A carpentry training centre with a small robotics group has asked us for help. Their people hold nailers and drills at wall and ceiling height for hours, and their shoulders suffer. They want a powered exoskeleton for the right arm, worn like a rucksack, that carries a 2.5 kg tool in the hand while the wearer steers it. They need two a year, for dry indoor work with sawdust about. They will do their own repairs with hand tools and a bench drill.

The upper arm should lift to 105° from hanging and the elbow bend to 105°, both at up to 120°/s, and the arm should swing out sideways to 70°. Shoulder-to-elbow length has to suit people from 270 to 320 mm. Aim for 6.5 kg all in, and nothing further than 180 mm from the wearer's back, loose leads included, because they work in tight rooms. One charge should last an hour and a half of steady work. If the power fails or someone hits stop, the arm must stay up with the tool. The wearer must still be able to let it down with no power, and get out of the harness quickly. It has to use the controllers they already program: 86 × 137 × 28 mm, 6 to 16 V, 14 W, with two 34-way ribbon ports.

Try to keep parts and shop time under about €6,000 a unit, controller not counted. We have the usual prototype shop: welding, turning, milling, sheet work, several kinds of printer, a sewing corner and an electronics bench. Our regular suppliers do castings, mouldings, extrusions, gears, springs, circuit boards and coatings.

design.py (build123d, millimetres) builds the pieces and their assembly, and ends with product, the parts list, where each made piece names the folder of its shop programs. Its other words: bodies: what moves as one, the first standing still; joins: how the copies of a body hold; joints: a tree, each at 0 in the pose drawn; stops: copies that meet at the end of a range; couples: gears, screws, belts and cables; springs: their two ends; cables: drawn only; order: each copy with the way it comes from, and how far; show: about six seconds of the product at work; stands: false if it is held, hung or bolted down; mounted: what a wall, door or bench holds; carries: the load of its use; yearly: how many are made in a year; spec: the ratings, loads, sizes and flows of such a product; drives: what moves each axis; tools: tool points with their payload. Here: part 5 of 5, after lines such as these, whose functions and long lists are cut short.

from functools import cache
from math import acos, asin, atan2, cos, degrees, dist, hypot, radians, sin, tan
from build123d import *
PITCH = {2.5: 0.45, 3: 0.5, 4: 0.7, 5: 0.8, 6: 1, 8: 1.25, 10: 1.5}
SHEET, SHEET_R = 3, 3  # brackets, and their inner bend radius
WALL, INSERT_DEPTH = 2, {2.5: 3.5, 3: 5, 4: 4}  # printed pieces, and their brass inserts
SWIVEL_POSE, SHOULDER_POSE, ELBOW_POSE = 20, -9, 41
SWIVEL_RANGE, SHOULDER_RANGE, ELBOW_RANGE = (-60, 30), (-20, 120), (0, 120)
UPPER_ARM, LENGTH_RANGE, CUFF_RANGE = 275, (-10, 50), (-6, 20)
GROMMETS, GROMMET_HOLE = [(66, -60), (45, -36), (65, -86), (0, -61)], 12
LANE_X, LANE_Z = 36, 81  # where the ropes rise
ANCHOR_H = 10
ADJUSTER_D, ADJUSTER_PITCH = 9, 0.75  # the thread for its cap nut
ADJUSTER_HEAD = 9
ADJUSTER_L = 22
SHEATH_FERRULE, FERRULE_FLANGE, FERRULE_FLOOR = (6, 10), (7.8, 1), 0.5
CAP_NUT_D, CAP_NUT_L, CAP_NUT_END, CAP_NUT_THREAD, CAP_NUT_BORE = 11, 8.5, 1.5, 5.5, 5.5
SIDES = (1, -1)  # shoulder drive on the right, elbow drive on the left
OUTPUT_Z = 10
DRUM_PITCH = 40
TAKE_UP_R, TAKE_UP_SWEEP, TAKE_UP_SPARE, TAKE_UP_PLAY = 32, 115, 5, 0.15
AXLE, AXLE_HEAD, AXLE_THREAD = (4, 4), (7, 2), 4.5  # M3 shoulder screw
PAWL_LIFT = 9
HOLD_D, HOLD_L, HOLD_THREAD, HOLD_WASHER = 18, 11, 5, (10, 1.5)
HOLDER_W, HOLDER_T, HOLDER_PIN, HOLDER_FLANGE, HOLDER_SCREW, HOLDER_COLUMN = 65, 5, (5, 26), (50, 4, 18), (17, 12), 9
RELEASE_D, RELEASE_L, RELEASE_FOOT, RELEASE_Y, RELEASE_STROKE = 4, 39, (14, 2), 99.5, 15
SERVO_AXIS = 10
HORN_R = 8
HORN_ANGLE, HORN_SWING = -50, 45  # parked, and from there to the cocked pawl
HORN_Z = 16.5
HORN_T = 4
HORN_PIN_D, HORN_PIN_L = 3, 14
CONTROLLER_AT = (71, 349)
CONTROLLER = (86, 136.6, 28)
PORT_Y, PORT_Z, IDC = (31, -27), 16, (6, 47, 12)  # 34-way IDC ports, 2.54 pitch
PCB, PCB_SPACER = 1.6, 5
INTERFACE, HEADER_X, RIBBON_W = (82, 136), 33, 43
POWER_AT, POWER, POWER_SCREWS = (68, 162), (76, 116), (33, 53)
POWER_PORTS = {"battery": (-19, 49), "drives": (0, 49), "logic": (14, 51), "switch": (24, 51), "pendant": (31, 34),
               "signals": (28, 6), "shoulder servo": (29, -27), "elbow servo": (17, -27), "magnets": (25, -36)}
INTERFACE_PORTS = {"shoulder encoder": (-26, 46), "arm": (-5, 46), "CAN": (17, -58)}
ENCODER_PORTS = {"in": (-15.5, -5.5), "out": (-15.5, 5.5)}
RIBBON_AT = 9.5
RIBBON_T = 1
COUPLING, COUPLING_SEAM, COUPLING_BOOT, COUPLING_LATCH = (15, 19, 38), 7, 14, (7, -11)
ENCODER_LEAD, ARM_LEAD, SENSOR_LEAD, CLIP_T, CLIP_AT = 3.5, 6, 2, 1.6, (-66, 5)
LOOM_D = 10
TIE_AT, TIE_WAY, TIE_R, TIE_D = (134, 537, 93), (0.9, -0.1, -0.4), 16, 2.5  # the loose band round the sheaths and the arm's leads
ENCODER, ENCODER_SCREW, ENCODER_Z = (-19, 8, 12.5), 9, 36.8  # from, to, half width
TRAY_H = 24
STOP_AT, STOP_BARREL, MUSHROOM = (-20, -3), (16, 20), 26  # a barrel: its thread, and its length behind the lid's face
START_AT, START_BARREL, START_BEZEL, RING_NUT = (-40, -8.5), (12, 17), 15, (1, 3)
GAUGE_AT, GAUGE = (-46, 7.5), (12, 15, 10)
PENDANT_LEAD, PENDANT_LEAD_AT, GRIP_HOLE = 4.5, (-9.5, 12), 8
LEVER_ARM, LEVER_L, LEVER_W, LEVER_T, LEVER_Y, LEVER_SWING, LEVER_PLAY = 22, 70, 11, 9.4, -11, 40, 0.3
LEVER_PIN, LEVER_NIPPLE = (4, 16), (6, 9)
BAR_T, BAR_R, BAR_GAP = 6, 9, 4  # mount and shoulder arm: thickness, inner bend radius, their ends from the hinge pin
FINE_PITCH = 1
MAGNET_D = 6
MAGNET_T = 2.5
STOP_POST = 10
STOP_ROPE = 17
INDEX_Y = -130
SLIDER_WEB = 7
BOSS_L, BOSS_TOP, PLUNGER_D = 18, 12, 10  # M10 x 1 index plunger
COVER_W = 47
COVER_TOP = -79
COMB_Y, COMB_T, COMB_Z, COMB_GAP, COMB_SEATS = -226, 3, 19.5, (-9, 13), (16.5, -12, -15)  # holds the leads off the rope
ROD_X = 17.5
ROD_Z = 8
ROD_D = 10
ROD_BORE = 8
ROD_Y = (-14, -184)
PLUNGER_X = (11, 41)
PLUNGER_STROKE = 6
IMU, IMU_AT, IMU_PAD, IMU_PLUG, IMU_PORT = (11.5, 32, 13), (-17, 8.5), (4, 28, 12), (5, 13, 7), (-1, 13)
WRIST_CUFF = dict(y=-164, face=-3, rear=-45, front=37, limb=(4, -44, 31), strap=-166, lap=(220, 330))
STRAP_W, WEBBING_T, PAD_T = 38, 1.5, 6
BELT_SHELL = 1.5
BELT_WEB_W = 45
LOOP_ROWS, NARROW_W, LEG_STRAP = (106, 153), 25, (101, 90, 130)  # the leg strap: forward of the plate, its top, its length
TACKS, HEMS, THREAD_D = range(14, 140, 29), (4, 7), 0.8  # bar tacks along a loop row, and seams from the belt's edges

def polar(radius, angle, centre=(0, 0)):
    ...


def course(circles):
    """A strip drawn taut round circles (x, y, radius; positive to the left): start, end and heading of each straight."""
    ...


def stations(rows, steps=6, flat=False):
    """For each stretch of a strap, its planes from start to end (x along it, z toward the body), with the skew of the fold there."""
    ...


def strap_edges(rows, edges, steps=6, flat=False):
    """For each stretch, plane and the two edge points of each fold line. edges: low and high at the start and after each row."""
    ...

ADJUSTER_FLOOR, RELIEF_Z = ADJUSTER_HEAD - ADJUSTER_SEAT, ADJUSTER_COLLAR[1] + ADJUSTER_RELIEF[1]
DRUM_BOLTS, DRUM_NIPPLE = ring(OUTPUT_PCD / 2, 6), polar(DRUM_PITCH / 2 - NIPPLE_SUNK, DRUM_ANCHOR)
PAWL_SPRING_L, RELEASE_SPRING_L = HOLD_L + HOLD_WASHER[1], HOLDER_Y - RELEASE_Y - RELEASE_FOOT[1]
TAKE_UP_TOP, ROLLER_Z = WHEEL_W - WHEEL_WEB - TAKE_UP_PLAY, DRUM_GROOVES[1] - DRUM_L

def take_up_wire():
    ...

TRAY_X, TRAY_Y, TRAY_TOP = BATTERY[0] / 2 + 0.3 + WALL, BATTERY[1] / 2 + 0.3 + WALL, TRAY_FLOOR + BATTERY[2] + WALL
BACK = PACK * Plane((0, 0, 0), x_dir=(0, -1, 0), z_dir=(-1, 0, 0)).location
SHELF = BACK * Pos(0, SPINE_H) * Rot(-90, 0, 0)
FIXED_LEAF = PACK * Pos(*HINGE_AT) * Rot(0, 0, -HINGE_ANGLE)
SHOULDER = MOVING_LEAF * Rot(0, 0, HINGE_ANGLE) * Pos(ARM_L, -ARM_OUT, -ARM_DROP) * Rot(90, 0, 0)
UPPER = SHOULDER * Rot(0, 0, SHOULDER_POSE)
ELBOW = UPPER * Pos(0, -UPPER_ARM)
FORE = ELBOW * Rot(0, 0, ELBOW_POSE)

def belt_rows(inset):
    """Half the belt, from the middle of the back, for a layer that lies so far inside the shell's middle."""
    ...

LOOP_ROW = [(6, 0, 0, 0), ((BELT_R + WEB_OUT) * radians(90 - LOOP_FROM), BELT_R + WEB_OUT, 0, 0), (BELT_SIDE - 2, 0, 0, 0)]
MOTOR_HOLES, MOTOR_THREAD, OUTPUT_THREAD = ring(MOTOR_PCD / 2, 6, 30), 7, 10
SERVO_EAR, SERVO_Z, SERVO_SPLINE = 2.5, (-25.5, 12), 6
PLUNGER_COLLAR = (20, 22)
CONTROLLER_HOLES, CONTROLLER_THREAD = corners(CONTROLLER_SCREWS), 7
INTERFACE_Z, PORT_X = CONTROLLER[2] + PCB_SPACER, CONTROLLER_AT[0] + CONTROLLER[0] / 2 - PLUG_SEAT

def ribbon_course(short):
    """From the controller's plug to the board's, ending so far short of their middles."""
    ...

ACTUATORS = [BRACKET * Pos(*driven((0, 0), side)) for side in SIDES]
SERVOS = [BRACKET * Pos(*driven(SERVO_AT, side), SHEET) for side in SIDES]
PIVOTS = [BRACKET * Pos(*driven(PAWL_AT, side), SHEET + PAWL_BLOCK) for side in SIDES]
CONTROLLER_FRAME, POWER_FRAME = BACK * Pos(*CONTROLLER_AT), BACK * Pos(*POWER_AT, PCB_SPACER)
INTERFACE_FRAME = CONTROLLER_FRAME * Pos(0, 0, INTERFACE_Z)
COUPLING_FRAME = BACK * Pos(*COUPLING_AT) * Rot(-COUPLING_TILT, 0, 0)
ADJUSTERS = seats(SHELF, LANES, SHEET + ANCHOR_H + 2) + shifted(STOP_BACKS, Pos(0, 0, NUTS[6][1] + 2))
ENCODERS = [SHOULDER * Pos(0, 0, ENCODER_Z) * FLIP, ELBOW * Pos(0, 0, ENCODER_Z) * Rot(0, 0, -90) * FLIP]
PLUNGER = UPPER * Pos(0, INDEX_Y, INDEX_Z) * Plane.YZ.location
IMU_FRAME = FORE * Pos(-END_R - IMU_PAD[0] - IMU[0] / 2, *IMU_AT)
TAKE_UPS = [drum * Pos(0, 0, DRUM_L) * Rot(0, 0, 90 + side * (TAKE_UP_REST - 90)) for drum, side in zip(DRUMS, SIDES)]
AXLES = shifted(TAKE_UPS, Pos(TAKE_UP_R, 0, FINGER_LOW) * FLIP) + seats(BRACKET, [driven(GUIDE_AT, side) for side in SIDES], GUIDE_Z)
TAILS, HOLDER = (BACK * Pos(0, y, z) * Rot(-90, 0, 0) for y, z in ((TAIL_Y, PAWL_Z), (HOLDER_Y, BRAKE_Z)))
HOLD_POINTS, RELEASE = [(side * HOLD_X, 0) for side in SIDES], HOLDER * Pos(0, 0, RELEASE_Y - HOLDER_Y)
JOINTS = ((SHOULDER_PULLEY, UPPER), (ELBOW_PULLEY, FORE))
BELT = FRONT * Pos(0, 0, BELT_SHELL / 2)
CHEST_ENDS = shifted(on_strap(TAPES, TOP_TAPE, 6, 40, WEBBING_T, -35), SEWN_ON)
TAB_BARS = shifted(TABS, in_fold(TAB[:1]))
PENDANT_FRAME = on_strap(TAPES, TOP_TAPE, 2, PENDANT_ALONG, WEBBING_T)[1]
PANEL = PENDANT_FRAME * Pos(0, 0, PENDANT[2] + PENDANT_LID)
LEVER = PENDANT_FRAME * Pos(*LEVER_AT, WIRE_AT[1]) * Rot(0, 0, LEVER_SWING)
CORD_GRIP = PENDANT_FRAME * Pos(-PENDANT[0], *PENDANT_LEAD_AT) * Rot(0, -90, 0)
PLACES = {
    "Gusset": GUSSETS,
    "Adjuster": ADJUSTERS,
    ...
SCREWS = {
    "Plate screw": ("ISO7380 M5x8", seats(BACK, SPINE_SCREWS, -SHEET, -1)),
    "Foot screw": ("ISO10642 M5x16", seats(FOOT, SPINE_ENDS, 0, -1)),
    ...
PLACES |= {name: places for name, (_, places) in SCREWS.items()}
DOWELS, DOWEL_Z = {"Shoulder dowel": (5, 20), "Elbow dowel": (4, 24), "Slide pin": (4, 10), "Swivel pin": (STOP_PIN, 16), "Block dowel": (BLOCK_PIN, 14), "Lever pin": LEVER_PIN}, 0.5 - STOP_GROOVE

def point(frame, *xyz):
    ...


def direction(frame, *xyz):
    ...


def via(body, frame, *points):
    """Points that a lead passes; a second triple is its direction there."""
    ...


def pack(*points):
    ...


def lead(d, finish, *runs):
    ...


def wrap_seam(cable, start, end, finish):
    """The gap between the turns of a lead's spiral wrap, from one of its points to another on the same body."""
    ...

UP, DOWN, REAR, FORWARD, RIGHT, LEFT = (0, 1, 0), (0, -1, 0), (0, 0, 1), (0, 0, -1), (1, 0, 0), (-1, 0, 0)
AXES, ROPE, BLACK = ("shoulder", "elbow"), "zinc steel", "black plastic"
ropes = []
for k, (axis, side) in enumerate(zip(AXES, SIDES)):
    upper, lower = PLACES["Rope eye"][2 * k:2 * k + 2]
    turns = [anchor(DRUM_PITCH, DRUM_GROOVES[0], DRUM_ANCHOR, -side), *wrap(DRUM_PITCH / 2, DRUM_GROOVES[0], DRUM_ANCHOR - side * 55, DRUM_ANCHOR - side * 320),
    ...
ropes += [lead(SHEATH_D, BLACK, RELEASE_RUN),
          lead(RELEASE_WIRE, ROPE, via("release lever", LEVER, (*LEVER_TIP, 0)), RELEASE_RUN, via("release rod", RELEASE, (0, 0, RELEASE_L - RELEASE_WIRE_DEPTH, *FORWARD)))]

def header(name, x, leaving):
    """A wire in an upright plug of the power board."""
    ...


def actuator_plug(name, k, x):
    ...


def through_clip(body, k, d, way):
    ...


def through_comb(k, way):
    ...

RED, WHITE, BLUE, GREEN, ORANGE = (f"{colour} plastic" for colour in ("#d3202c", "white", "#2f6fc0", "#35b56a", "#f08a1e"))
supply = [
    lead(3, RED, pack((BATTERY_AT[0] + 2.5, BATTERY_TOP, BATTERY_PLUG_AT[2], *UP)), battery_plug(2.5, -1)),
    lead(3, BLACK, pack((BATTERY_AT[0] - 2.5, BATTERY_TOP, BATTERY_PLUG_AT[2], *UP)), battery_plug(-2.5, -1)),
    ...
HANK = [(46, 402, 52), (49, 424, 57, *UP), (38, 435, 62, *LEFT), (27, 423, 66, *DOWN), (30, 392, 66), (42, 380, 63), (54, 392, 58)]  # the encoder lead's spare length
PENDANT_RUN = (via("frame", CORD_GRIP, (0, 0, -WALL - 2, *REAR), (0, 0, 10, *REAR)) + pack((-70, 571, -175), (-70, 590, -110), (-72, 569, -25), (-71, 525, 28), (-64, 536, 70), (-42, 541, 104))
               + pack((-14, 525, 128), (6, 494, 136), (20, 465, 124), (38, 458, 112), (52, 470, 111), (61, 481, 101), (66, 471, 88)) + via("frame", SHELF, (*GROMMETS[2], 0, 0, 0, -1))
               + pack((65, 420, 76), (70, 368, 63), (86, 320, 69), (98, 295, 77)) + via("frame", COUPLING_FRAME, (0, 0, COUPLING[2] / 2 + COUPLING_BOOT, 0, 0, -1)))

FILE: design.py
signals = [
    lead(PENDANT_LEAD, BLACK, PENDANT_RUN),
    lead(2, BLACK, via("frame", PANEL, (GAUGE_AT[0], 3, -GAUGE[2])), via("frame", PENDANT_FRAME, (-52, -3, 11)), PENDANT_RUN),  # the gauge's two cores
    lead(PENDANT_LEAD, BLACK, via("frame", COUPLING_FRAME, (0, 0, -COUPLING[2] / 2, 0, 0, -1)), pack((100, 242, 11), (100, 218, 22), (99, 203, 24)), header("pendant", 0, -1)),
    *[lead(2, BLACK, via("frame", CORD_GRIP, (0, 0, -WALL - 2, *FORWARD)), via("frame", PENDANT_FRAME, over), via("frame", PANEL, end)) for over, end in (
        ((-48, 0, 5), (STOP_AT[0] - STOP_BARREL[0] / 2, 0, 2 - STOP_BARREL[1])), ((-52, -9, 10), (START_AT[0] - START_BARREL[0] / 2, START_AT[1], 2 - START_BARREL[1])))],
    *[lead(1.3, colour, header("magnets", 2.5 * side + x, 1), pack((78, 128 + x + 2 * side, 30), (36, 109 + x + 2 * side, 31), (side * 24 + x, 112, 52)), via("frame", PLACES["Holding magnet"][k], (x, HOLD_D / 2, -HOLD_L / 3, *DOWN)))
      for k, side in enumerate(SIDES) for x, colour in ((-0.8, BLACK), (0.8, RED))],
    lead(ENCODER_LEAD, BLACK, via("frame", INTERFACE_FRAME, (*INTERFACE_PORTS["shoulder encoder"], PCB + 7, *REAR)), pack(*HANK, (54, 420, 48)), via("frame", SHELF, (*GROMMETS[1], 0, 0, 0, 1)),
         pack((60, 470, 36), (95, 466, 37), (113, 447, 67), (112, 456, 100), (112, 485, 110), (125, 521, 100), (154, 526, 74)),
         via("shoulder arm", SHOULDER, (-92, 14, 8)), through_clip("shoulder arm", 0, ENCODER_LEAD, 1),
         via("shoulder arm", SHOULDER, (-53, 7, 8), (-47, 4.5, 18), (-39, 4, 25), (-29, 5, 32)), via("shoulder arm", ENCODERS[0], (ENCODER[0], ENCODER_PORTS["in"][1], PCB + 1.5, *RIGHT))),
]
arm_lead = lead(ARM_LEAD, BLACK, via("frame", INTERFACE_FRAME, (*INTERFACE_PORTS["arm"], PCB + 7, *REAR)), via("frame", SHELF, (*GROMMETS[0], -30, 0, 0, 1), (*GROMMETS[0], SHEET + 2, 0, 0, 1)),
                pack((69, 496, 69), (78, 521, 83), (98, 541, 95), (135, 548, 96), (165, 532, 76), (188, 508, 33)), via("shoulder arm", SHOULDER, (-76, 2, 21), (-52, -5, 22), (-35, -20, 23), (-25, -42, 23), (-21, -66, 25)),
                via("upper arm", SHOULDER, (-4, -75, 32), (16, -62, 28), (21, -46, 16)), via("slider", UPPER, (8, -58, 15), (0, COVER_TOP, 17, *DOWN)), through_clip("slider", 1, ARM_LEAD, -1))
# The wrap ends in the clip; the bare lead runs on through the comb, 6 mm or more from the rope.
signals += [arm_lead, wrap_seam(arm_lead, 5, 8, BLACK), wrap_seam(arm_lead, 14, 16, RED),
            lead(ENCODER_LEAD, BLACK, through_clip("slider", 1, ARM_LEAD, -1)[1:], via("slider", UPPER, (11, -185, 18)), through_comb(0, DOWN), via("slider", UPPER, (12, -242, 26)),
                 via("slider", ENCODERS[1], (ENCODER[0], ENCODER_PORTS["in"][1], PCB + 1.5, *RIGHT)))]
signals.append(lead(TIE_D, BLACK, via("frame", BACK * Plane(TIE_AT, z_dir=TIE_WAY).location, *[(*polar(TIE_R, a), TIE_D * (a / 360 - 1.5)) for a in range(0, 3 * 360 + 1, 45)])))
# Past the comb, the sensor's leads lie in a loop with 50 mm of slack; full flexion draws out 22.
for k, z in ((1, 1.5), (2, -1.5)):
    x = COMB_SEATS[k]
    signals.append(lead(SENSOR_LEAD, RED, via("slider", ENCODERS[1], (ENCODER[0], ENCODER_PORTS["out"][1] - z, PCB + 1.5, *LEFT)), via("slider", UPPER, (x + 3, -242, 26)), through_comb(k, UP),
                        via("slider", UPPER, (x, -211, COMB_Z, *UP), (x - 1, -204, 12, *FORWARD), (x - 2, -211, 5, *DOWN), (x - 3, -238, 6)), via("slider", ELBOW, (-20 + z, 22 - z, 8 + z), (-30, 13, 8 + z)),
                        via("forearm", FORE, (-38, 19, IMU_AT[1] + z)), via("forearm", IMU_FRAME, (IMU_PORT[0], IMU_PORT[1] + IMU_PLUG[1], z, *DOWN))))
for x, colour in ((-1, WHITE), (1, BLUE)):
    start = [via("frame", INTERFACE_FRAME, (INTERFACE_PORTS["CAN"][0] + x + pair, INTERFACE_PORTS["CAN"][1] - 5, PCB + 3, *DOWN)) for pair in (2.5, -2.5)]
    signals += [lead(1.3, colour, start[0], pack((87 + x, 240, 40), (84 + x, 180, 36), (82 + x, 128, 36), (76 + x, 111, 22)), actuator_plug("Signal plug", 0, x)),
                lead(1.3, colour, start[1], pack((80 + x, 230, 42), (76 + x, 165, 34), (44, 111 + x, 35), (-14, 110 + x, 28), (-38, 104 + x, 16)), actuator_plug("Signal plug", 1, x))]
for x, colour in ((-1.4, BLACK), (0, RED), (1.4, ORANGE)):
    for k, (axis, run) in enumerate(zip(AXES, ([(96, 124, 24 + x), (82, 110 + x, 26), (58, 105 + x, 38)], [(82, 124, 25 + x), (40, 108 + x, 34), (-34, 105 + x, 40)]))):
        signals.append(lead(1.3, colour, header(f"{axis} servo", x, 1), pack(*run), via("frame", SERVOS[k], (x, -SERVO_AXIS, SERVO_Z[0] + 6, *UP))))
LOOM = [(122, 296, 7), (122, 262, 9), (122, 228, 14), (121, 192, 19), (121, 182, 20)]  # a label sleeve lies between its third and fourth points
for k in range(12):
    x, z = polar(3, 30 * k, (LOOM[0][0], LOOM[0][2]))
    y = CONTROLLER_AT[1] + PORT_Y[1] + 20 - 3 * k
    signals.append(lead(1.6, (ORANGE, "#e79aa5 plastic", "#e79aa5 plastic", WHITE)[k // 3], pack((PORT_X + RIBBON_AT, y, PORT_Z - IDC[0] / 2, 0.3, -0.4, -1), (x, LOOM[0][1], z, *DOWN))))
EDGE_CORE = CONTROLLER_AT[1] + PORT_Y[0] + (RIBBON_W + RIBBON_T) / 2
signals += [lead(RIBBON_T, RED, pack(*[(x, EDGE_CORE, z, *polar(1, heading)[:1], 0, polar(1, heading)[1]) for a, b, heading in course(ribbon_course(IDC[0] / 2)) for x, z in (a, b)])),
            lead(LOOM_D, BLACK, pack(*LOOM)),
            lead(LOOM_D + 1, "grey plastic", pack(*LOOM[2:4])),
            lead(4, BLACK, pack((*LOOM[-1], *DOWN)), via("frame", POWER_FRAME, (POWER[0] / 2, POWER_PORTS["signals"][1], PCB + 3, *LEFT)))]

# the belt's stitching: bar tacks across the loop rows, and two seams along each edge
LOOP_BEND, STITCH = stations(LOOP_ROW, round(LOOP_ROW[1][0]))[1], "#9a9a9e fabric"
ALONG_LOOPS = [at for at, _ in LOOP_BEND] + [LOOP_BEND[-1][0] * Pos(x, 0) for x in range(1, LOOP_ROW[2][0])]
stitches = [lead(THREAD_D, STITCH, via("frame", row * ALONG_LOOPS[at], *[(0, side * (NARROW_W / 2 - 1), -(WEBBING_T + THREAD_D) / 2) for side in SIDES])) for row in PLACES["Loop row"] for at in TACKS]
BELT_LINES = [line for lines in strap_edges(*belt_rows(0), 4)[1:4] for line in lines[1:]]
stitches += [lead(THREAD_D, "#55565a fabric", *[via("frame", BELT * Rot(0, 0, 90 - 90 * side) * at, (0, side * (ends[edge].Y + inward * hem), -(BELT_SHELL + THREAD_D) / 2)) for at, *ends in BELT_LINES])
             for side in SIDES for edge, inward in enumerate((1, -1)) for hem in HEMS]


# ================================================================ the product
def copies(*names):
    """A name stands for all its copies, a name with numbers for those."""
    listed = [(name, range(1, len(PLACES.get(name, [0])) + 1)) if isinstance(name, str) else (name[0], name[1:]) for name in names]
    return [f"{name}-{number}" for name, numbers in listed for number in numbers]


def made(material, finish, *names, **words):
    return {name: {"folder": name.lower().replace(" ", "_").replace("-", "_"), "material": material, "finish": finish, **words} for name in names}


def bought(name, finish, material=None, grams=None, **words):
    return {"bought": name, "finish": finish, **({"material": material} if material else {}), **({"grams": grams} if grams else {}), **words}


def threads(d, points, start, end, male=False, pitch=None):
    return [{"male": male, "d": d, "pitch": pitch or PITCH[d], "from": [round(x, 3), round(y, 3), start], "to": [round(x, 3), round(y, 3), end]} for x, y in points]


def joined(kind, *pairs):
    """Copies pair off in order; a single copy takes all the others."""
    return [[a, b, kind] for first, second in pairs for a, b in zip(copies(first), copies(second) * len(copies(first)))]


def put(names, frame, way, travel, **words):
    return {"put": copies(*names), "from": direction(frame, *way), "travel": travel, **words}


def fit(name, *numbers, travel=None):
    """Screws, washers and nuts go on along their own axes; those that are parallel, in one step."""
    steps = {}
    for number in numbers or range(1, len(PLACES[name]) + 1):
        steps.setdefault(tuple(direction(PLACES[name][number - 1], 0, 0, 1)), []).append(f"{name}-{number}")
    length = float(SCREWS[name][0].split("x")[1]) if name in SCREWS else 0
    return [{"put": batch, "from": list(way), "travel": travel or length + 15} for way, batch in steps.items()]

def group(name, steps, frame, way, travel):
    return [{"group": name, "steps": steps}, {"put": [f"@{name}"], "from": direction(frame, *way), "travel": travel}]


def first(*names):
    return {"put": copies(*names)}


def laced(*names):
    """Rope ends, ribbon, webbing and foam are bent into place by hand"""
    return [{"put": [copy], "in_place": "threaded"} for copy in copies(*names)]


OUT, IN = (0, 0, 1), (0, 0, -1)
ALLOY, YELLOW_ZINC, CENTRE = "aluminium 6061-T6", "#c9b46a zinc steel", [(0, 0)]
ACTUATOR = "planetary actuator AK10-9, 24 V, 9:1, 18 Nm rated, with encoder and CAN driver"
SERVO, HINGE, INDEX = "standard servo 6.5 V, 1.5 Nm, with alloy horn", "butt hinge 50 x 50 x 6, stainless", "spring index plunger M10x1, pin 4, with lever"
pieces = {
    **made(ALLOY, "aluminium", "Back plate", "Foot plate", "Gusset", "Anchor bar", "Drive block", "Drum", "Pawl block", "Left pawl block", "Sheath stop", "Slider", "Slide lid", "Elbow bracket", "Magnet cap", "Beam clamp"),
    **made("aluminium 6063-T6", "aluminium", "Spine", "Cross beam"),
    **made("aluminium 5052-H32", "aluminium", "Shelf", "Drive bracket", "Shoulder mount", "Shoulder arm"),
    **made("aluminium 7075-T6", "aluminium", "Shoulder pulley", "Elbow pulley", "Upper arm bar", "Swivel stop", "Swivel dog"),
    **made("brass C360", "nickel", "Adjuster", threads=threads(6, CENTRE, 0, -ADJUSTER_L, True) + threads(ADJUSTER_D, CENTRE, RELIEF_Z, ADJUSTER_HEAD, True, ADJUSTER_PITCH)),
    **made(ALLOY, "black anodise", "Cap nut", threads=threads(ADJUSTER_D, CENTRE, 0, CAP_NUT_THREAD, pitch=ADJUSTER_PITCH)),
    **made("brass C360", "brass", "Release rod"),
    **made("mild steel S235", "zinc steel", "Armature"),
    **made("aluminium 7075-T6", "#3a3b3e anodise", "Lock wheel"),
    **made("steel C45", "blackened steel", "Pawl"),
    **made("phosphor bronze", "bronze", "Pawl bush"),
    **made("acetal (POM)", BLACK, "Rope roller"),
    **made("spring steel", "blackened steel", "Spring"),
    **made("spring steel", "steel", "Pawl spring", "Release spring", "Take-up spring"),
    **made("stainless steel 303", "stainless steel", "Shoulder shaft", "Elbow shaft", "Shoulder foot spacer", "Shoulder spacer", "Elbow foot spacer", "Elbow spacer"),
    **made("FR4", "green", "Interface board", "Power board", "Encoder board"),
    **made("PA12", "#f1eee6 plastic", "Shoulder cover", "Upper arm cover", "Arm cuff", "Wrist cuff", "Cuff lid"),
    **made("PA12", BLACK, "Connector carrier", "Battery tray", "Battery lid", "Rod bridge", "Rope keeper", "Take-up arm", "Magnet holder", "Pendant case", "Release lever"),
    **made("PA12", "yellow plastic", "Pendant lid"),
    **made("fabric", "black fabric", "Battery strap", "Arm strap", "Wrist strap", "Pad cover", "Belt shell", "Loop row", "Belt webbing", "Belt tail", "Leg strap", "Right rib strap", "Left rib strap",
           "Right shoulder strap", "Left shoulder strap", "Right top tape", "Left top tape", "Chest strap", "Ring tab", "Keeper band"),
    **made("foam", "black foam", "Cuff pad", "Back pad", "Belt pad", "Right shoulder pad", "Left shoulder pad"),
    "Actuator case": bought(ACTUATOR, "#222326 paint", "aluminium", 860, threads=threads(4, MOTOR_HOLES, 0, -MOTOR_THREAD)),
    "Actuator output": bought(ACTUATOR, "steel", "steel", 100, threads=threads(4, DRUM_BOLTS, OUTPUT_Z, OUTPUT_Z - OUTPUT_THREAD)),
    "Power plug": bought("XT30 plug, 15 A", ORANGE, "PA6", 1),
    "Signal plug": bought("GH1.25 plug, 2 ways", WHITE, "PA6", 0.3),
    "Servo case": bought(SERVO, BLACK, "ABS", 55),
    "Servo horn": bought(SERVO, "aluminium", "aluminium", 4, threads=threads(3, [(HORN_R, 0)], HORN_Z + HORN_T, HORN_Z)),
    "Horn pin": bought(f"slotted headless screw with shank, ISO 2342, M3 x {HORN_PIN_L}, class 45H", "steel", "steel", 0.7, threads=threads(3, CENTRE, HORN_T, 0, True)),
    "Holding magnet": bought(f"holding electromagnet {HOLD_D} x {HOLD_L}, 24 V 1.4 W, 45 N", "zinc steel", "steel", 17, threads=threads(3, CENTRE, 0, -HOLD_THREAD)),
    "Rubber washer": bought(f"rubber washer 3.2 x {HOLD_WASHER[0]} x {HOLD_WASHER[1]}", "black rubber", "rubber NBR", 0.1),
    "Roller axle": bought(f"low-head shoulder screw {AXLE[0]} x {AXLE[1]}, M3", "stainless steel", "stainless steel", 1.1, threads=threads(3, CENTRE, 0, -AXLE_THREAD, True)),
    "Sheath ferrule": bought(f"flanged ferrule {SHEATH_FERRULE[0]} x {SHEATH_FERRULE[1]}, crimped on the sheath", "nickel", "brass", 0.9),
    "Lever nipple": bought(f"screw nipple {LEVER_NIPPLE[0]} x {LEVER_NIPPLE[1]}, clamped on the release's wire", "brass", "brass", 2),
    "Fixed leaf": bought(HINGE, "stainless steel", "stainless steel", 66),
    "Moving leaf": bought(HINGE, "stainless steel", "stainless steel", 56),
    "Plunger body": bought(INDEX, "blackened steel", "steel", 18, threads=threads(PLUNGER_D, CENTRE, COVER_W / 2, PLUNGER_X[0], True, FINE_PITCH)),
    "Plunger pin": bought(INDEX, "blackened steel", "steel", 12),
    "Rope eye": bought("swaged eye on 2 mm 7x19 rope", ROPE, "steel", 3),
    "Nipple": bought("barrel nipple 5 x 6, swaged on the rope", "brass", "brass", 1),
    "Grommet": bought("grommet 12 x 8 for 3 mm sheet", "black rubber", "rubber", 1),
    "Controller": bought("real-time controller, 6 to 16 V, 14 W, with two 34-way ports", "#3c3d44 plastic", "ABS", 193,
                         threads=threads(3, CONTROLLER_HOLES, 0, CONTROLLER_THREAD) + threads(3, CONTROLLER_HOLES, CONTROLLER[2], CONTROLLER[2] - CONTROLLER_THREAD)),
    "Board header": bought("box header, 34 ways, 2.54 pitch", BLACK, "PBT", 4),
    "Ribbon plug": bought("IDC plug, 34 ways", BLACK, "PBT", 4),
    "Loom plug": bought("IDC plug, 34 ways, for single wires", "light grey plastic", "PBT", 4),
    "Ribbon": bought("ribbon cable, 34 ways, 1.27 pitch", "#b4b4b2 plastic", "PVC", 7, flexible=True),
    "Board spacer": bought(f"nylon spacer 6 x 3.2 x {PCB_SPACER}", WHITE, "PA6", 0.2),
    "Supply connector": bought("lever connector 221-415, 5 ways, 32 A", "light grey plastic", "PC", 4),
    "Supply levers": bought("lever connector 221-415, 5 ways, 32 A", "#f0641e plastic", "PBT", 1),
    "Drive connector": bought("lever connector 221-413, 3 ways, 32 A", "light grey plastic", "PC", 2.5),
    "Drive levers": bought("lever connector 221-413, 3 ways, 32 A", "#f0641e plastic", "PBT", 0.6),
    "Fuse holder": bought("inline holder with mini blade fuse 15 A 32 V", BLACK, "PVC", 9),
    "Battery": bought("lithium-ion pack 6S 22.2 V 5 Ah, 21700 cells, with protection board and thermistor", "#23304a plastic", "PVC", 450),
    "Main switch": bought("SWITCH rocker", BLACK),
    "Stop button": bought("latching stop button, 16 mm, two normally closed contacts, 30 V 1 A", RED, "PA6", 13, threads=threads(STOP_BARREL[0], CENTRE, 0, -STOP_BARREL[1], True, FINE_PITCH)),
    "Start button": bought("push button, 12 mm, normally open, 30 V 1 A", GREEN, "PA6", 4, threads=threads(START_BARREL[0], CENTRE, 0, -START_BARREL[1], True, FINE_PITCH)),
    **{name: bought(f"ring nut M{d}x{FINE_PITCH}", BLACK, "PA6", 0.2, threads=threads(d, CENTRE, 0, RING_NUT[1], pitch=FINE_PITCH)) for name, (d, _) in (("Stop nut", STOP_BARREL), ("Start nut", START_BARREL))},
    "Battery gauge": bought("battery gauge module for 6S, five bars, with a buzzer under 20.4 V", "#1c1d20 plastic", "ABS", 3),
    "Cord grip": bought(f"strain-relief cord grip for a {PENDANT_LEAD} mm lead", "black rubber", "rubber", 0.7),
    "Pendant screw": bought("TAPPING 2.9x9.5", "stainless steel"),
    "Lead coupling": bought("latching inline coupling, 8 poles, 2 A", BLACK, "PA6", 10),
    "Battery plug": bought("XT30 plug and socket, 15 A", "yellow plastic", "PA6", 2),
    "Ring lug": bought("crimp ring terminal M3, 1.5 mm2", "tin", "copper", 0.5),
    "Encoder lead clip": bought(f"P-clip cord grip for a {ENCODER_LEAD} mm lead", BLACK, "PA6", 0.2),
    "Arm lead clip": bought(f"P-clip cord grip for a {ARM_LEAD} mm lead", BLACK, "PA6", 0.3),
    "Inertial sensor": bought("inertial sensor module, 3.3 V, serial", "#2e2f31 plastic", "ABS", 12),
    "Sensor plug": bought("GH1.25 plug, 4 ways", WHITE, "PA6", 0.3),
    "Shoulder inner ring": bought("BEARING 6901", "steel"), "Shoulder outer ring": bought("BEARING 6901", "steel"),
    "Elbow inner ring": bought("BEARING 6900", "steel"), "Elbow outer ring": bought("BEARING 6900", "steel"),
    "Magnet": bought(f"neodymium disc magnet {MAGNET_D} x {MAGNET_T}, magnetised across", "nickel", "steel", 0.5),
    "Rod": bought(f"carbon-fibre tube {ROD_D} x {ROD_BORE} x {ROD_Y[0] - ROD_Y[1]}", "#3a3a3a plastic", "carbon fibre", 7.5),
    "Belt buckle": bought(f"side-release buckle for {BELT_WEB_W} mm webbing, adjustable at both ends", BLACK, "acetal", 30),
    "Rib buckle": bought(f"side-release buckle for {NARROW_W} mm webbing, adjustable", BLACK, "acetal", 9),
    "Chest plug": bought(f"side-release plug for {NARROW_W} mm webbing, adjustable", BLACK, "acetal", 4),
    **{name: bought(f"hook-and-loop tape, {STRAP_W} mm, sew-on", "black fabric", "fabric", 2) for name in ("Arm tape", "Wrist tape")},
    "Sensor pad": bought("self-adhesive hook-and-loop pad", "dark grey fabric", "fabric", 0.5),
    "Belt slide": bought(f"tri-glide for {BELT_WEB_W} mm webbing", BLACK, "acetal", 4),
    "Strap slide": bought(f"tri-glide for {NARROW_W} mm webbing", BLACK, "acetal", 3),
    "D-ring": bought(f"D-ring for {NARROW_W} mm webbing", "#3a3a3a plastic", "acetal", 2),
    "Strap buckle": bought(f"side-release socket for {NARROW_W} mm webbing", BLACK, "acetal", 6),
    **{name: bought("T-nut M5 for slot 6", "zinc steel", "steel", 2.3, threads=threads(5, CENTRE, -0.6, -5.6)) for name in ("Spine nut", "Beam nut")},
    "Plate nut": bought("CLINCH M4", "zinc steel"), "Shelf nut": bought("CLINCH M4", "zinc steel"),
    "Jam nut": bought("ISO4035 M6", "stainless steel"), "Shoulder nut": bought("ISO4035 M10x1", "stainless steel"), "Elbow nut": bought("ISO4035 M8x1", "stainless steel"),
    "Washer": bought("ISO7089 M5", "stainless steel"), "Wide washer": bought("wide washer 4.3 x 12 x 1", "stainless steel", "stainless steel", 0.8),
    **{name: bought(f"INSERT M{d}x{INSERT_DEPTH[d]}", "brass") for name, d in (("Encoder insert", 2.5), ("Cover insert", 3), ("Roller insert", 3), ("Cuff insert", 4))},
    **{name: bought(f"hardened dowel pin ISO 8734, {d} m6 x {length}", "steel", "bearing steel 100Cr6") for name, (d, length) in DOWELS.items()},
    **{name: bought(standard, {"Hinge screw": "blackened steel", "Pawl foot screw": "blackened steel", "Set screw": "blackened steel", "Pinch screw": YELLOW_ZINC, "Arm cover screw": YELLOW_ZINC}.get(name, "stainless steel")) for name, (standard, _) in SCREWS.items()},
}
pieces["Anchor bar"]["threads"] = threads(6, [(side * LANE_X, 0) for side in SIDES], 0, ANCHOR_H)
pieces["Sheath stop"]["threads"] = [{"male": False, "d": 6, "pitch": PITCH[6], "from": [0, 0, STOP_ROPE], "to": [STOP_POST, 0, STOP_ROPE]}]

bodies = {
    "frame": copies("Back plate"),
    "shoulder arm": copies("Moving leaf", "Shoulder arm", ("Hinge screw", 3, 4), "Swivel dog", "Swivel pin", "Encoder lead clip", "Clip screw", "Shoulder shaft", "Shoulder foot spacer", "Shoulder spacer", "Shoulder inner ring", "Shoulder nut", ("Sheath stop", 1),
                           ("Sheath stop screw", 1, 2), ("Adjuster", 3), ("Sheath ferrule", 3), ("Cap nut", 3), ("Jam nut", 3), "Shoulder cover", "Cover insert", "Shoulder cover screw", ("Encoder board", 1), ("Encoder insert", 1, 2), ("Encoder screw", 1, 2)),
    "upper arm": copies("Upper arm bar", "Shoulder pulley", "Shoulder outer ring", "Shoulder dowel", "Shoulder pulley screw", ("Magnet cap", 1), ("Magnet", 1), ("Nipple", 3)),
    "slider": copies("Slider", "Slide lid", "Lid screw", "Arm lead clip", "Lid clip screw", "Slide pin", "Plunger body", "Elbow shaft", "Elbow foot spacer", "Elbow spacer", "Elbow inner ring", "Elbow nut", ("Sheath stop", 2), ("Sheath stop screw", 3, 4),
                     ("Adjuster", 4), ("Sheath ferrule", 4), ("Cap nut", 4), ("Jam nut", 4), "Upper arm cover", "Arm cover screw", ("Encoder board", 2), ("Encoder insert", 3, 4), ("Encoder screw", 3, 4), "Arm cuff", "Cuff screw", "Arm strap", "Arm tape", ("Cuff pad", 1)),
    "plunger": copies("Plunger pin"),
    "forearm": copies("Elbow bracket", "Elbow pulley", "Elbow outer ring", "Elbow dowel", "Elbow pulley screw", ("Magnet cap", 2), ("Magnet", 2), ("Nipple", 4), "Rod", "Rod bridge", "Pinch screw", "Inertial sensor", "Sensor pad", "Sensor plug"),
    "cuff": copies("Wrist cuff", "Cuff lid", "Cuff insert", "Set screw", "Wrist strap", "Wrist tape", ("Cuff pad", 2)),
    "release lever": copies("Release lever", "Lever nipple"),
    "release rod": copies("Release rod"),
}
SHOULDER_MOVE, ELBOW_MOVE = [limit - SHOULDER_POSE for limit in SHOULDER_RANGE], [limit - ELBOW_POSE for limit in ELBOW_RANGE]
joints = [
    # The wearer's arm turns the swivel. It swings inward only when raised, or it would meet the body.
    {"name": "swivel", "type": "hinge", "on": "frame", "moves": "shoulder arm", "at": point(FIXED_LEAF, 0, 0), "axis": [0, 0, 1], "range": list(SWIVEL_RANGE), "after": {"shoulder": 90}, "holds_by": "hand"},
    {"name": "shoulder", "type": "hinge", "on": "shoulder arm", "moves": "upper arm", "at": point(SHOULDER, 0, 0, 12), "axis": direction(SHOULDER, *OUT), "range": SHOULDER_MOVE},
    # The plunger's own spring keeps its pin in one of the bar's holes.
    {"name": "length", "type": "slide", "on": "upper arm", "moves": "slider", "at": point(UPPER, 0, INDEX_Y, 5), "axis": direction(UPPER, *DOWN), "range": list(LENGTH_RANGE),
     "after": {"plunger": PLUNGER_STROKE}, "holds_by": ["Plunger pin-1", "Upper arm bar-1"]},
    {"name": "plunger", "type": "slide", "on": "slider", "moves": "plunger", "at": point(PLUNGER, 0, 0, PLUNGER_COLLAR[0]), "axis": direction(PLUNGER, *OUT), "range": [0, PLUNGER_STROKE], "holds_by": ["Plunger pin-1", "Plunger body-1"]},
    {"name": "elbow", "type": "hinge", "on": "slider", "moves": "forearm", "at": point(ELBOW, 0, 0, 12), "axis": direction(ELBOW, *OUT), "range": ELBOW_MOVE},
    # The set screws take 0.15 Nm, and bear where the tubes are plugged.
    # The second set screw bears on the second rod in the same way
    {"name": "cuff", "type": "slide", "on": "forearm", "moves": "cuff", "at": point(FORE, ROD_X, WRIST_CUFF["y"], ROD_Z), "axis": direction(FORE, *DOWN), "range": list(CUFF_RANGE), "holds_by": ["Set screw-1", "Rod-1"]},
    # With the power off, the lever lifts both pawls for as long as it is squeezed. The motors, shorted through the brake resistors, then let the loaded arm down at 75 degrees a second.
    {"name": "release", "type": "hinge", "on": "frame", "moves": "release lever", "at": point(LEVER, 0, 0), "axis": direction(LEVER, *IN), "range": [0, LEVER_SWING], "holds_by": "hand"},
    {"name": "release rod", "type": "slide", "on": "frame", "moves": "release rod", "at": point(HOLDER, 0, 0, HOLDER_T), "axis": [0, 0, 1], "range": [0, RELEASE_STROKE]},
]
couples = [{"follows": "release rod", "drive": "release", "ratio": RELEASE_STROKE / LEVER_SWING, "cable": True}]
springs = [{"copy": "Release spring-1", "from": ["frame", point(HOLDER, 0, 0)], "to": ["release rod", point(RELEASE, 0, 0, RELEASE_FOOT[1])]}]
stops = [("swivel", SWIVEL_RANGE, ["Swivel pin-1", "Swivel stop-1"]), ("shoulder", SHOULDER_MOVE, ["Shoulder dowel-1", "Shoulder arm-1"]), ("elbow", ELBOW_MOVE, ["Elbow dowel-1", "Slider-1"]),
         ("length", LENGTH_RANGE, ["Slide pin-1", "Upper arm bar-1"]), ("plunger", (0, PLUNGER_STROKE), ["Plunger pin-1", "Plunger body-1"]),
         ("cuff", CUFF_RANGE[:1], ["Cuff lid-1", "Rod bridge-1"]), ("cuff", CUFF_RANGE[1:], ["Wrist cuff-1", "Rod bridge-1"]), ("release", (0, LEVER_SWING), ["Release lever-1", "Pendant case-1"]),
         ("release rod", (0,), ["Release rod-1", "Rope keeper-1"]), ("release rod", (RELEASE_STROKE,), ["Release rod-1", "Magnet holder-1"])]
drives = []
RATIOS, RATINGS, CATCH_PULL = [pulley["pitch"] / DRUM_PITCH for pulley, _ in JOINTS], ((18.5, 21), (9.5, 11)), 1400
# At a friction of 0.1 the sheaths, which turn 215 and 385 degrees, pass on 69% and 51% of the pull. These ratings then take 15.5 Nm of each actuator's 18, and the peaks all 18.
# The drivers limit the current there, at 900 N of rope. The greatest load is a pawl's catch, 20 ms after the power fails: up to 1010 N with the loaded arm held level,
# and 1400 N if it was being lowered at full speed. The rope breaks at 2800 N, and a spring's eye then sees 1420 MPa of its 1800.
for k, (axis, side, move) in enumerate(zip(AXES, SIDES, (SHOULDER_MOVE, ELBOW_MOVE))):
    n, rear, paid = k + 1, direction(BACK, 0, 0, side), radians(DRUM_PITCH / 2)
    bodies |= {f"{axis} drum": copies(("Actuator output", n), ("Drum", n), ("Lock wheel", n), ("Nipple", n), ("Drum screw", *range(6 * k + 1, 6 * k + 7))),
               f"{axis} spring": copies(("Spring", n), ("Rope eye", 2 * n - 1, 2 * n)), f"{axis} horn": copies(("Servo horn", n), ("Horn pin", n)),
               f"{axis} pawl": copies(("Pawl", n), ("Armature", n), ("Armature screw", 2 * n - 1, 2 * n)), f"{axis} take-up": copies(("Take-up arm", n), ("Roller insert", n), ("Roller axle", n)),
               f"{axis} take-up roller": copies(("Rope roller", n)), f"{axis} guide roller": copies(("Rope roller", n + 2))}
    joints += [{"name": f"{axis} drum", "type": "hinge", "on": "frame", "moves": f"{axis} drum", "at": point(ACTUATORS[k], 0, 0, 4), "axis": rear},
               {"name": f"{axis} rope", "type": "cord", "on": "frame", "moves": f"{axis} spring", "at": point(ADJUSTERS[k], 0, 0, -ADJUSTER_L), "axis": [0, 0, -1], "range": [round(a * RATIOS[k] * paid, 1) for a in move]},
               {"name": f"{axis} lock", "type": "hinge", "on": "frame", "moves": f"{axis} horn", "at": point(SERVOS[k], 0, 0, HORN_Z - 2), "axis": rear, "range": [0, HORN_SWING]},
               {"name": f"{axis} pawl", "type": "hinge", "on": "frame", "moves": f"{axis} pawl", "at": point(PIVOTS[k], 0, 0, 7), "axis": rear, "range": [0, PAWL_LIFT], "holds_by": [f"Armature-{n}", f"Holding magnet-{n}"]},
               {"name": f"{axis} take-up", "type": "hinge", "on": "frame", "moves": f"{axis} take-up", "at": point(TAKE_UPS[k], 0, 0, TAKE_UP_TOP / 2), "axis": [-c for c in rear],
                "range": [-TAKE_UP_SPARE, TAKE_UP_SWEEP], "holds_by": "load"},
               *[{"name": f"{axis} {name}", "type": "hinge", "on": on, "moves": f"{axis} {name}", "at": point(AXLES[at], 0, 0, AXLE[1] / 2), "axis": rear}
                 for name, on, at in (("take-up roller", f"{axis} take-up", k), ("guide roller", "frame", k + 2))]]
    stops += [(f"{axis} pawl", (0,), [f"Armature-{n}", f"Holding magnet-{n}"]), (f"{axis} pawl", (PAWL_LIFT,), [f"Pawl-{n}", f"Lock wheel-{n}"]),
              (f"{axis} take-up", (-TAKE_UP_SPARE, TAKE_UP_SWEEP), [f"Take-up arm-{n}", "Rope keeper-1"])]
    # The spring travels with its rope; its stretch, 7 mm at the peak, is left out of the ratios
    couples += [{"follows": f"{axis} rope", "drive": axis, "ratio": round(RATIOS[k] * paid, 4), "cable": True},
                {"follows": f"{axis} drum", "drive": f"{axis} rope", "ratio": round(1 / paid, 4), "cable": True}]
    fixed, _, moving = take_up_wire()
    springs += [{"copy": f"Pawl spring-{n}", "from": ["frame", point(PLACES["Pawl spring"][k], 0, 0, PAWL_SPRING_L)], "to": [f"{axis} pawl", point(PLACES["Pawl spring"][k], 0, 0)]},
                {"copy": f"Take-up spring-{n}", "from": ["frame", point(PLACES["Take-up spring"][k], *(fixed @ 0))], "to": [f"{axis} take-up", point(PLACES["Take-up spring"][k], *(moving @ 1))]}]
    # The rope only lifts, and weight lowers the arm. The brake is the pawl, which its spring sets whenever its holding magnet has no current; the magnet needs 14 N of its 45.
    # The servo only cocks it after a start, with 0.3 Nm, and then parks its pin clear, so that a pawl falls without turning any gear.
    drives += [{"joint": axis, "by": [f"Actuator case-{n}", f"Actuator output-{n}"], "rated": RATINGS[k][0], "peak": RATINGS[k][1], "speed": 120, "brake": True},
               {"joint": f"{axis} lock", "by": [f"Servo case-{n}", f"Servo horn-{n}"], "rated": 0.5, "peak": 1.5, "speed": 300}]


def pivot_steps(axis, n, link, frame, plate):
    """A pulley with its bearings goes on its link aside, and the two go on the shaft."""
    pulley = [first(f"{axis} pulley"), put([(f"{axis} inner ring", 1), (f"{axis} outer ring", 1)], frame, IN, 20), put([f"{axis} spacer"], frame, OUT, 30),
              put([(f"{axis} inner ring", 2), (f"{axis} outer ring", 2)], frame, OUT, 20), put([link], frame, IN, 20), put([f"{axis} dowel"], frame, IN, 30), *fit(f"{axis} pulley screw")]
    return [put([f"{axis} shaft"], frame, IN, 45), put([f"{axis} foot spacer"], frame, OUT, 35), *group(f"{axis.lower()} hub", pulley, frame, OUT, 45), put([f"{axis} nut"], frame, OUT, 20),
            put([("Magnet cap", n)], frame, OUT, 20), put([("Magnet", n)], frame, OUT, 15), put([("Nipple", n + 2)], frame, OUT, 20)]


def sheath_stop_steps(n):
    return group(f"sheath stop {n}", [first(("Sheath stop", n)), *fit("Jam nut", n + 2), *fit("Adjuster", n + 2, travel=35), *fit("Sheath ferrule", n + 2), *fit("Cap nut", n + 2)], SHOULDER, OUT, 30) + fit("Sheath stop screw", 2 * n - 1, 2 * n)


def encoder_steps(n):
    return [*fit("Encoder insert", 2 * n - 1, 2 * n, travel=45), put([("Encoder board", n)], ENCODERS[n - 1], OUT, 45), *fit("Encoder screw", 2 * n - 1, 2 * n, travel=45)]


def roller_steps(*numbers):
    return [*fit("Roller insert", *numbers), *fit("Rope roller", *numbers), *fit("Roller axle", *numbers)]


def harness_steps(name, screws, washers):
    return [put([name], BACK, FORWARD, 300), *fit("Wide washer", *washers), *fit(screws)]


order = [
    first("Spine"), put(["Spine nut"], BACK, UP, 460), *group("plate", [first("Back plate"), *fit("Plate nut")], BACK, FORWARD, 30), *fit("Plate screw"), put(["Foot plate"], BACK, DOWN, 20), *fit("Foot screw"),
    put([("Gusset", 1)], BACK, RIGHT, 120), put([("Gusset", 2)], BACK, LEFT, 120), *fit("Gusset screw"),
    *group("shelf", [first("Shelf"), *fit("Shelf nut"), *group("beam", [first("Cross beam"), put(["Beam nut"], BACK, RIGHT, 230)], BACK, UP, 50), *fit("Shelf screw"), put(["Anchor bar"], BACK, UP, 20), *fit("Anchor screw"),
                     *fit("Adjuster", 1, 2, travel=35), *fit("Jam nut", 1, 2), *fit("Sheath ferrule", 1, 2), *fit("Cap nut", 1, 2), *fit("Grommet")], BACK, UP, 30),
    put(["Beam clamp"], BACK, UP, 20), *fit("Washer", 1, 2), *fit("Beam screw"),
    put(["Controller"], BACK, RIGHT, 110), *fit("Controller screw"), *fit("Board spacer"),
    *group("interface", [first("Interface board"), put(["Board header"], BACK, REAR, 15)], BACK, REAR, 90), *fit("Interface screw"),
    put([("Ribbon plug", 1), "Loom plug"], BACK, RIGHT, 20), put([("Ribbon plug", 2)], BACK, REAR, 20), *laced("Ribbon"),
    put(["Power board"], BACK, REAR, 40), *fit("Power board screw"), put(["Ring lug"], BACK, REAR, 20), *fit("Lug screw"), put(["Connector carrier"], BACK, REAR, 40), *fit("Carrier screw"),
    *[put([(f"{kind} connector", n), (f"{kind} levers", n)], BACK, REAR, 25) for kind, n in (("Supply", 1), ("Supply", 2), ("Drive", 1))],
    put(["Battery tray"], BACK, REAR, 40), *fit("Tray screw"), put(["Main switch"], BACK, LEFT, 45),
    *group("block", [first("Drive block"), put(["Block dowel"], BACK, FORWARD, 20)], BACK, REAR, 30),
    *group("drive", [first("Drive bracket"), put(["Pawl block", "Left pawl block"], BACK, UP, 30), *fit("Block screw"), put(["Actuator case", "Actuator output"], BACK, FORWARD, 30), *fit("Actuator screw"), *fit("Pawl foot screw"),
                     put(["Power plug", "Signal plug"], BACK, UP, 20), put(["Servo case", "Servo horn"], BACK, REAR, 40), *fit("Servo screw"), put(["Horn pin"], BACK, REAR, 20),
                     *group("keeper", [first("Rope keeper"), *roller_steps(3, 4)], BACK, REAR, 40), *fit("Keeper screw"),
                     *[step for n in (1, 2) for step in group(f"drum {n}", [first(("Drum", n)), put([("Nipple", n)], BACK, FORWARD, 20)], BACK, REAR, 40)
                       + group(f"take-up {n}", [first(("Take-up arm", n)), *roller_steps(n)], BACK, REAR, 30)],
                     put(["Take-up spring"], BACK, REAR, 20), put(["Lock wheel"], BACK, REAR, 30), *fit("Drum screw"), put(["Release rod"], BACK, REAR, 40), put(["Pawl bush"], BACK, REAR, 20),
                     *[step for n in (1, 2) for step in group(f"pawl {n}", [first(("Pawl", n)), put([("Armature", n)], BACK, UP, 10), *fit("Armature screw", 2 * n - 1, 2 * n)], BACK, REAR, 40)],
                     *fit("Washer", 11, 12), *fit("Pawl screw"), put(["Pawl spring", "Release spring"], BACK, UP, 60),
                     *group("holder", [first("Magnet holder"), put(["Rubber washer"], BACK, DOWN, 30), put(["Holding magnet"], BACK, DOWN, 30), *fit("Magnet screw")], BACK, UP, 70), *fit("Holder screw")], BACK, REAR, 90),
    *fit("Washer", 3, 4, 5, 6, travel=40), *fit("Drive screw"),
    put(["Shoulder mount"], BACK, REAR, 100), *fit("Washer", 7, 8, 9, 10), *fit("Mount screw"), put(["Fixed leaf", "Moving leaf"], FIXED_LEAF, DOWN, 30), put(["Swivel stop"], BACK, UP, 60), *fit("Hinge screw", 1, 2),
    put(["Shoulder arm"], BACK, DOWN, 70), *group("dog", [first("Swivel dog"), put(["Swivel pin"], BACK, UP, 20)], BACK, DOWN, 70), *fit("Hinge screw", 3, 4),
    put(["Encoder lead clip"], SHOULDER, OUT, 15), *fit("Clip screw"),
    *sheath_stop_steps(1), *pivot_steps("Shoulder", 1, "Upper arm bar", SHOULDER, BAR_T),
    *group("slider", [first("Slider"), put(["Slide pin"], UPPER, IN, 15), *sheath_stop_steps(2)], UPPER, IN, 40),
    put(["Slide lid"], UPPER, OUT, 20), *fit("Lid screw"), put(["Arm lead clip"], UPPER, OUT, 15), *fit("Lid clip screw"), put(["Plunger body", "Plunger pin"], PLUNGER, OUT, 30),
    *pivot_steps("Elbow", 2, "Elbow bracket", ELBOW, SLIDER_WEB), put(["Rod"], FORE, DOWN, 40), *fit("Pinch screw"), put(["Sensor pad"], FORE, LEFT, 20), put(["Inertial sensor"], FORE, LEFT, 20), put(["Sensor plug"], FORE, UP, 15),
    *group("wrist cuff", [first("Wrist cuff"), *fit("Cuff insert"), put([("Cuff pad", 2)], FORE, IN, 25), *laced("Wrist strap", "Wrist tape")], FORE, DOWN, 70),
    put(["Rod bridge"], FORE, DOWN, 60), put(["Cuff lid"], FORE, DOWN, 10), *fit("Set screw"),
    put(["Arm cuff"], UPPER, IN, 30), *fit("Cuff screw"), put([("Cuff pad", 1)], UPPER, IN, 25), *laced("Arm strap", "Arm tape"),
    put(["Spring"], BACK, REAR, 30), *laced("Rope eye"),
    put(["Fuse holder"], BACK, REAR, 80), put([("Drive connector", 2), ("Drive levers", 2), "Lead coupling"], BACK, RIGHT, 40),
    *group("shoulder cover", [first("Shoulder cover"), *fit("Cover insert"), *encoder_steps(1)], SHOULDER, OUT, 50), *fit("Shoulder cover screw"),
    *group("arm cover", [first("Upper arm cover"), *encoder_steps(2)], UPPER, OUT, 60), *fit("Arm cover screw"),
    put(["Back pad"], BACK, FORWARD, 30), *harness_steps("Pad cover", "Pad screw", range(5, 9)),
    *laced("Belt shell"), *fit("Wide washer", 1, 2, 3, 4), *fit("Belt screw"), put(["Belt buckle"], BACK, FORWARD, 30), *laced("Belt webbing", "Belt pad", "Loop row", "Belt tail", "Leg strap"), *fit("Belt slide"),
    *laced("Right shoulder strap", "Left shoulder strap"), *fit("Rib buckle"), *laced("Right top tape", "Left top tape", "Right rib strap", "Left rib strap"),
    *fit("Wide washer", *range(9, 15)), *fit("Rib strap screw"), *fit("Shoulder strap screw"), *laced("Right shoulder pad", "Left shoulder pad", "Keeper band"), *fit("Strap slide"), *fit("D-ring"),
    put(["Strap buckle"], TAB_BARS[2], OUT, 15), put(["Chest plug"], CHEST_ENDS[1], IN, 15), *laced("Ring tab", "Chest strap"),
    *group("pendant", [first("Pendant case"), put(["Release lever"], PENDANT_FRAME, RIGHT, 70), put(["Lever pin"], PENDANT_FRAME, OUT, 25), put(["Lever nipple"], PENDANT_FRAME, OUT, 25), put(["Cord grip"], CORD_GRIP, OUT, 10)], PENDANT_FRAME, OUT, 20),
    *group("panel", [first("Pendant lid"), put(["Battery gauge"], PANEL, OUT, 25), put(["Stop button", "Start button"], PANEL, OUT, 25), put(["Stop nut", "Start nut"], PANEL, IN, 25)], PANEL, OUT, 25), *fit("Pendant screw"),
    put(["Battery"], BACK, REAR, 70), {"put": copies("Battery lid"), "path": [[TRAY_H - TRAY_TOP, 0, 0], [0, 80, 0]]}, *laced("Battery strap"), put(["Battery plug"], BACK, LEFT, 60),
]

product = {
    "name": "Upper-body assist exoskeleton",
    "yearly": 2,
    "pieces": pieces,
    "bodies": bodies,
    "joins": [
        # Every screw and nut in metal is set with medium thread-locker.
        # Plugs hold by their contacts and latches, and pull out by hand
        *joined("press", ("Power plug", "Actuator case"), ("Signal plug", "Actuator case"), (("Ribbon plug", 1), "Controller"), ("Loom plug", "Controller"), (("Ribbon plug", 2), "Board header"),
                ("Sensor plug", "Inertial sensor")),
        *joined("press", ("Shoulder outer ring", "Shoulder pulley"), ("Elbow outer ring", "Elbow pulley"), ("Shoulder dowel", "Shoulder pulley"), ("Elbow dowel", "Elbow pulley"),
                ("Slide pin", "Slider"), ("Plate nut", "Back plate"), ("Shelf nut", "Shelf"), ("Swivel pin", "Swivel dog"), ("Block dowel", "Drive block")),
        # The magnets' caps slip on by hand, with a weak retaining compound that lets go when warmed.
        *joined("glue", (("Magnet cap", 1), "Shoulder pulley"), (("Magnet cap", 2), "Elbow pulley")),
        # Knurled inserts are melted in
        *joined("press", (("Encoder insert", 1, 2), "Shoulder cover"), (("Encoder insert", 3, 4), "Upper arm cover"), ("Cover insert", "Shoulder cover"), ("Cuff insert", "Wrist cuff"),
                (("Roller insert", 1, 2), "Take-up arm"), (("Roller insert", 3, 4), "Rope keeper")),
        *joined("snap", ("Main switch", "Battery tray")),
        *joined("crimp", ("Ribbon plug", "Ribbon")),
        *joined("solder", ("Board header", "Interface board")),
        *joined("clamp", ("Rod", "Elbow bracket")),
        *joined("linked", (("Rope eye", 1, 2), ("Spring", 1)), (("Rope eye", 3, 4), ("Spring", 2))),
        *joined("tie", ("Battery strap", "Battery tray"), ("Battery strap", "Battery lid")),
        *joined("glue", ("Magnet", "Magnet cap"), ("Inertial sensor", "Sensor pad"), ("Sensor pad", "Elbow bracket"), ("Rod", "Rod bridge"), ("Cuff lid", "Wrist cuff"), (("Cuff pad", 1), "Arm cuff"), (("Cuff pad", 2), "Wrist cuff"), ("Back pad", "Back plate"),
                ("Supply connector", "Connector carrier"), (("Drive connector", 1), "Connector carrier"), ("Battery gauge", "Pendant lid"), ("Lever pin", "Pendant case"),
                ("Belt pad", "Belt shell"), ("Right shoulder pad", "Right shoulder strap"), ("Left shoulder pad", "Left shoulder strap")),
        # A cuff's strap is sewn round the front bar. Its other end is drawn back round the rear one and closed on hook-and-loop tape; pulled out, it opens the cuff.
        *joined("sew", ("Arm strap", "Arm cuff"), ("Wrist strap", "Wrist cuff"), ("Arm tape", "Arm strap"), ("Wrist tape", "Wrist strap")),
        *joined("sew", ("Loop row", "Belt shell"), ("Belt webbing", "Belt shell"), ("Leg strap", "Belt shell"), ("Belt tail", ("Belt webbing", 1)), ("Belt slide", "Belt webbing"),
                ("Pendant case", "Left top tape"), (("Ring tab", 3), "Right top tape"), ("Chest strap", "Left top tape"),
                *[pair for n, hand in ((1, "Right"), (2, "Left")) for pair in ((f"{hand} top tape", f"{hand} shoulder strap"), (("Keeper band", n), f"{hand} shoulder strap"),
                                                                            (("Strap slide", n), f"{hand} top tape"), (("Ring tab", n), f"{hand} top tape"))]),
        *joined("sew", (("Ring tab", 3), "Strap buckle"), ("D-ring", ("Ring tab", 1, 2)), ("Right rib strap", ("Rib buckle", 1)), ("Left rib strap", ("Rib buckle", 2))),
        *joined("tie", ("Belt webbing", "Belt buckle"), ("Chest strap", "Chest plug"), ("Right top tape", ("Rib buckle", 1)), ("Left top tape", ("Rib buckle", 2))),
    ],
    "joints": joints,
    "stops": [{"joint": joint, "at": limit, "between": between} for joint, limits, between in stops for limit in limits],
    "springs": springs,
    "couples": couples,
    "drives": drives,

    "tools": [{"on": "Wrist cuff-1", "at": point(FORE, WRIST_CUFF["limb"][0], WRIST_CUFF["y"] - 130, WRIST_CUFF["limb"][1]), "payload_kg": 2.5}],
    # Rails
    #   22.2 V, 15 A: battery, its plug, main fuse, the two five-way connectors, power board J1. Its 111 Wh last 4 h at the 24 W that the suit takes when ready, and 2 h in steady work; packs are swapped at breaks.
    #   Drives, 22.2 V, 15 A: the force-guided relays K1 and K2 (16 A) in series, soft start Q3 (15 A continuous), J2, drive fuse, the two three-way connectors, XT30 plugs; 1.5 mm2 silicone wire. Each actuator has its own driver and draws 6 A at peak.
    #   12 V, 2 A: logic fuse F1, the rocker switch on J8, converter U1, J3, red and white wire to the controller.
    #   Coils, 22.2 V, 0.3 A: F1, the switch, a holding contact of each relay, J4, and one of the stop button's two contacts for each coil. Both holding magnets hang beside K1's coil, by J9 and a red and black pair each.
    #   6.5 V, 2 x 2 A: from behind both relays, fuse F2, converters U2 and U3, J5 and J6, three wires to each lock servo.
    #   5 V, 0.1 A: from the controller's port through the ribbon to the interface board. Its U1 gives 3.3 V to the encoders and the inertial sensor.
    # Signals
    #   Actuators: CAN from the interface board's J5, a white and blue pair to each. The TVS array D2 clamps both lines at that socket.
    #   Shoulder encoder: its own lead to J3 there. Elbow encoder: the arm's lead to J4; the inertial sensor hangs on that encoder's second socket by two red twin leads.
    #   Servo pulses, heartbeat, stop state, battery and drive voltage: the sleeved loom from the controller's lower port to the power board's J7.
    #   Pendant: an eight-core lead through the coupling to J4, with two cores for each stop contact, two for the start button and two for the gauge and its buzzer.
    #   The stop button, a heartbeat that fails for 45 ms (U4, Q1, Q2) or a supply under 17 V (U6) cut coils and magnets together; nothing delays them.
    #   Within 20 ms the pawls are in and the relays have opened; their break contacts short the drives through R20 and R21, which ends all torque but the motors' braking.
    #   The start button discharges C6 into the coils. C6 charges only through a break contact of each relay and with the button up, so a welded contact or a stuck button bars the next start.
    #   After a start, the controller winds in what the take-ups hold, takes the load, and cocks the pawls.
    #   The green wire bonds the minus to the frame at the ring lug.
    # The elbow's sheath and the arm's lead slide through the shoulder cover: their loops behind give the slack for flexion, swivel and arm length.
    "cables": ropes + supply + signals + stitches,
    "order": order,
    "show": [{"move": {"elbow": 45, "swivel": -18}, "seconds": 0.8}, {"move": {"shoulder": 75, "elbow": 0}, "seconds": 1.2}, {"move": {"swivel": -45}, "seconds": 0.7}, {"move": {"shoulder": 115, "elbow": -20, "swivel": 10}, "seconds": 1},
             {"move": {"shoulder": 50, "elbow": 40, "swivel": -18}, "seconds": 0.9}, {"move": {"shoulder": 0, "elbow": 20}, "seconds": 0.7}, {"move": {"swivel": 0, "elbow": 0}, "seconds": 0.4},
             {"move": {f"{axis} pawl": PAWL_LIFT for axis in AXES}, "seconds": 0.2}, {"move": {f"{axis} {part}": to for axis in AXES for part, to in (("lock", HORN_SWING), ("pawl", 0))}, "seconds": 0.3},
             {"move": {f"{axis} lock": 0 for axis in AXES}, "seconds": 0.2}],
    "carries": [{"on": ["Wrist cuff-1"], "newtons": 35}],
    # It is worn: belt and straps hold the plate on the wearer's back
    "stands": False,
    "mounted": copies("Back plate"),
    "spec": {"grams": 6500, "volts": 22.2,
             "loads": [*[{"on": f"{name}-{n}", "newtons": CATCH_PULL, "way": [0, 0, way]} for name, way in (("Adjuster", -1), ("Drum", 1)) for n in (1, 2)],
                       *[{"joint": axis, "newton_metres": peak} for axis, (_, peak) in zip(AXES, RATINGS)]]},
}
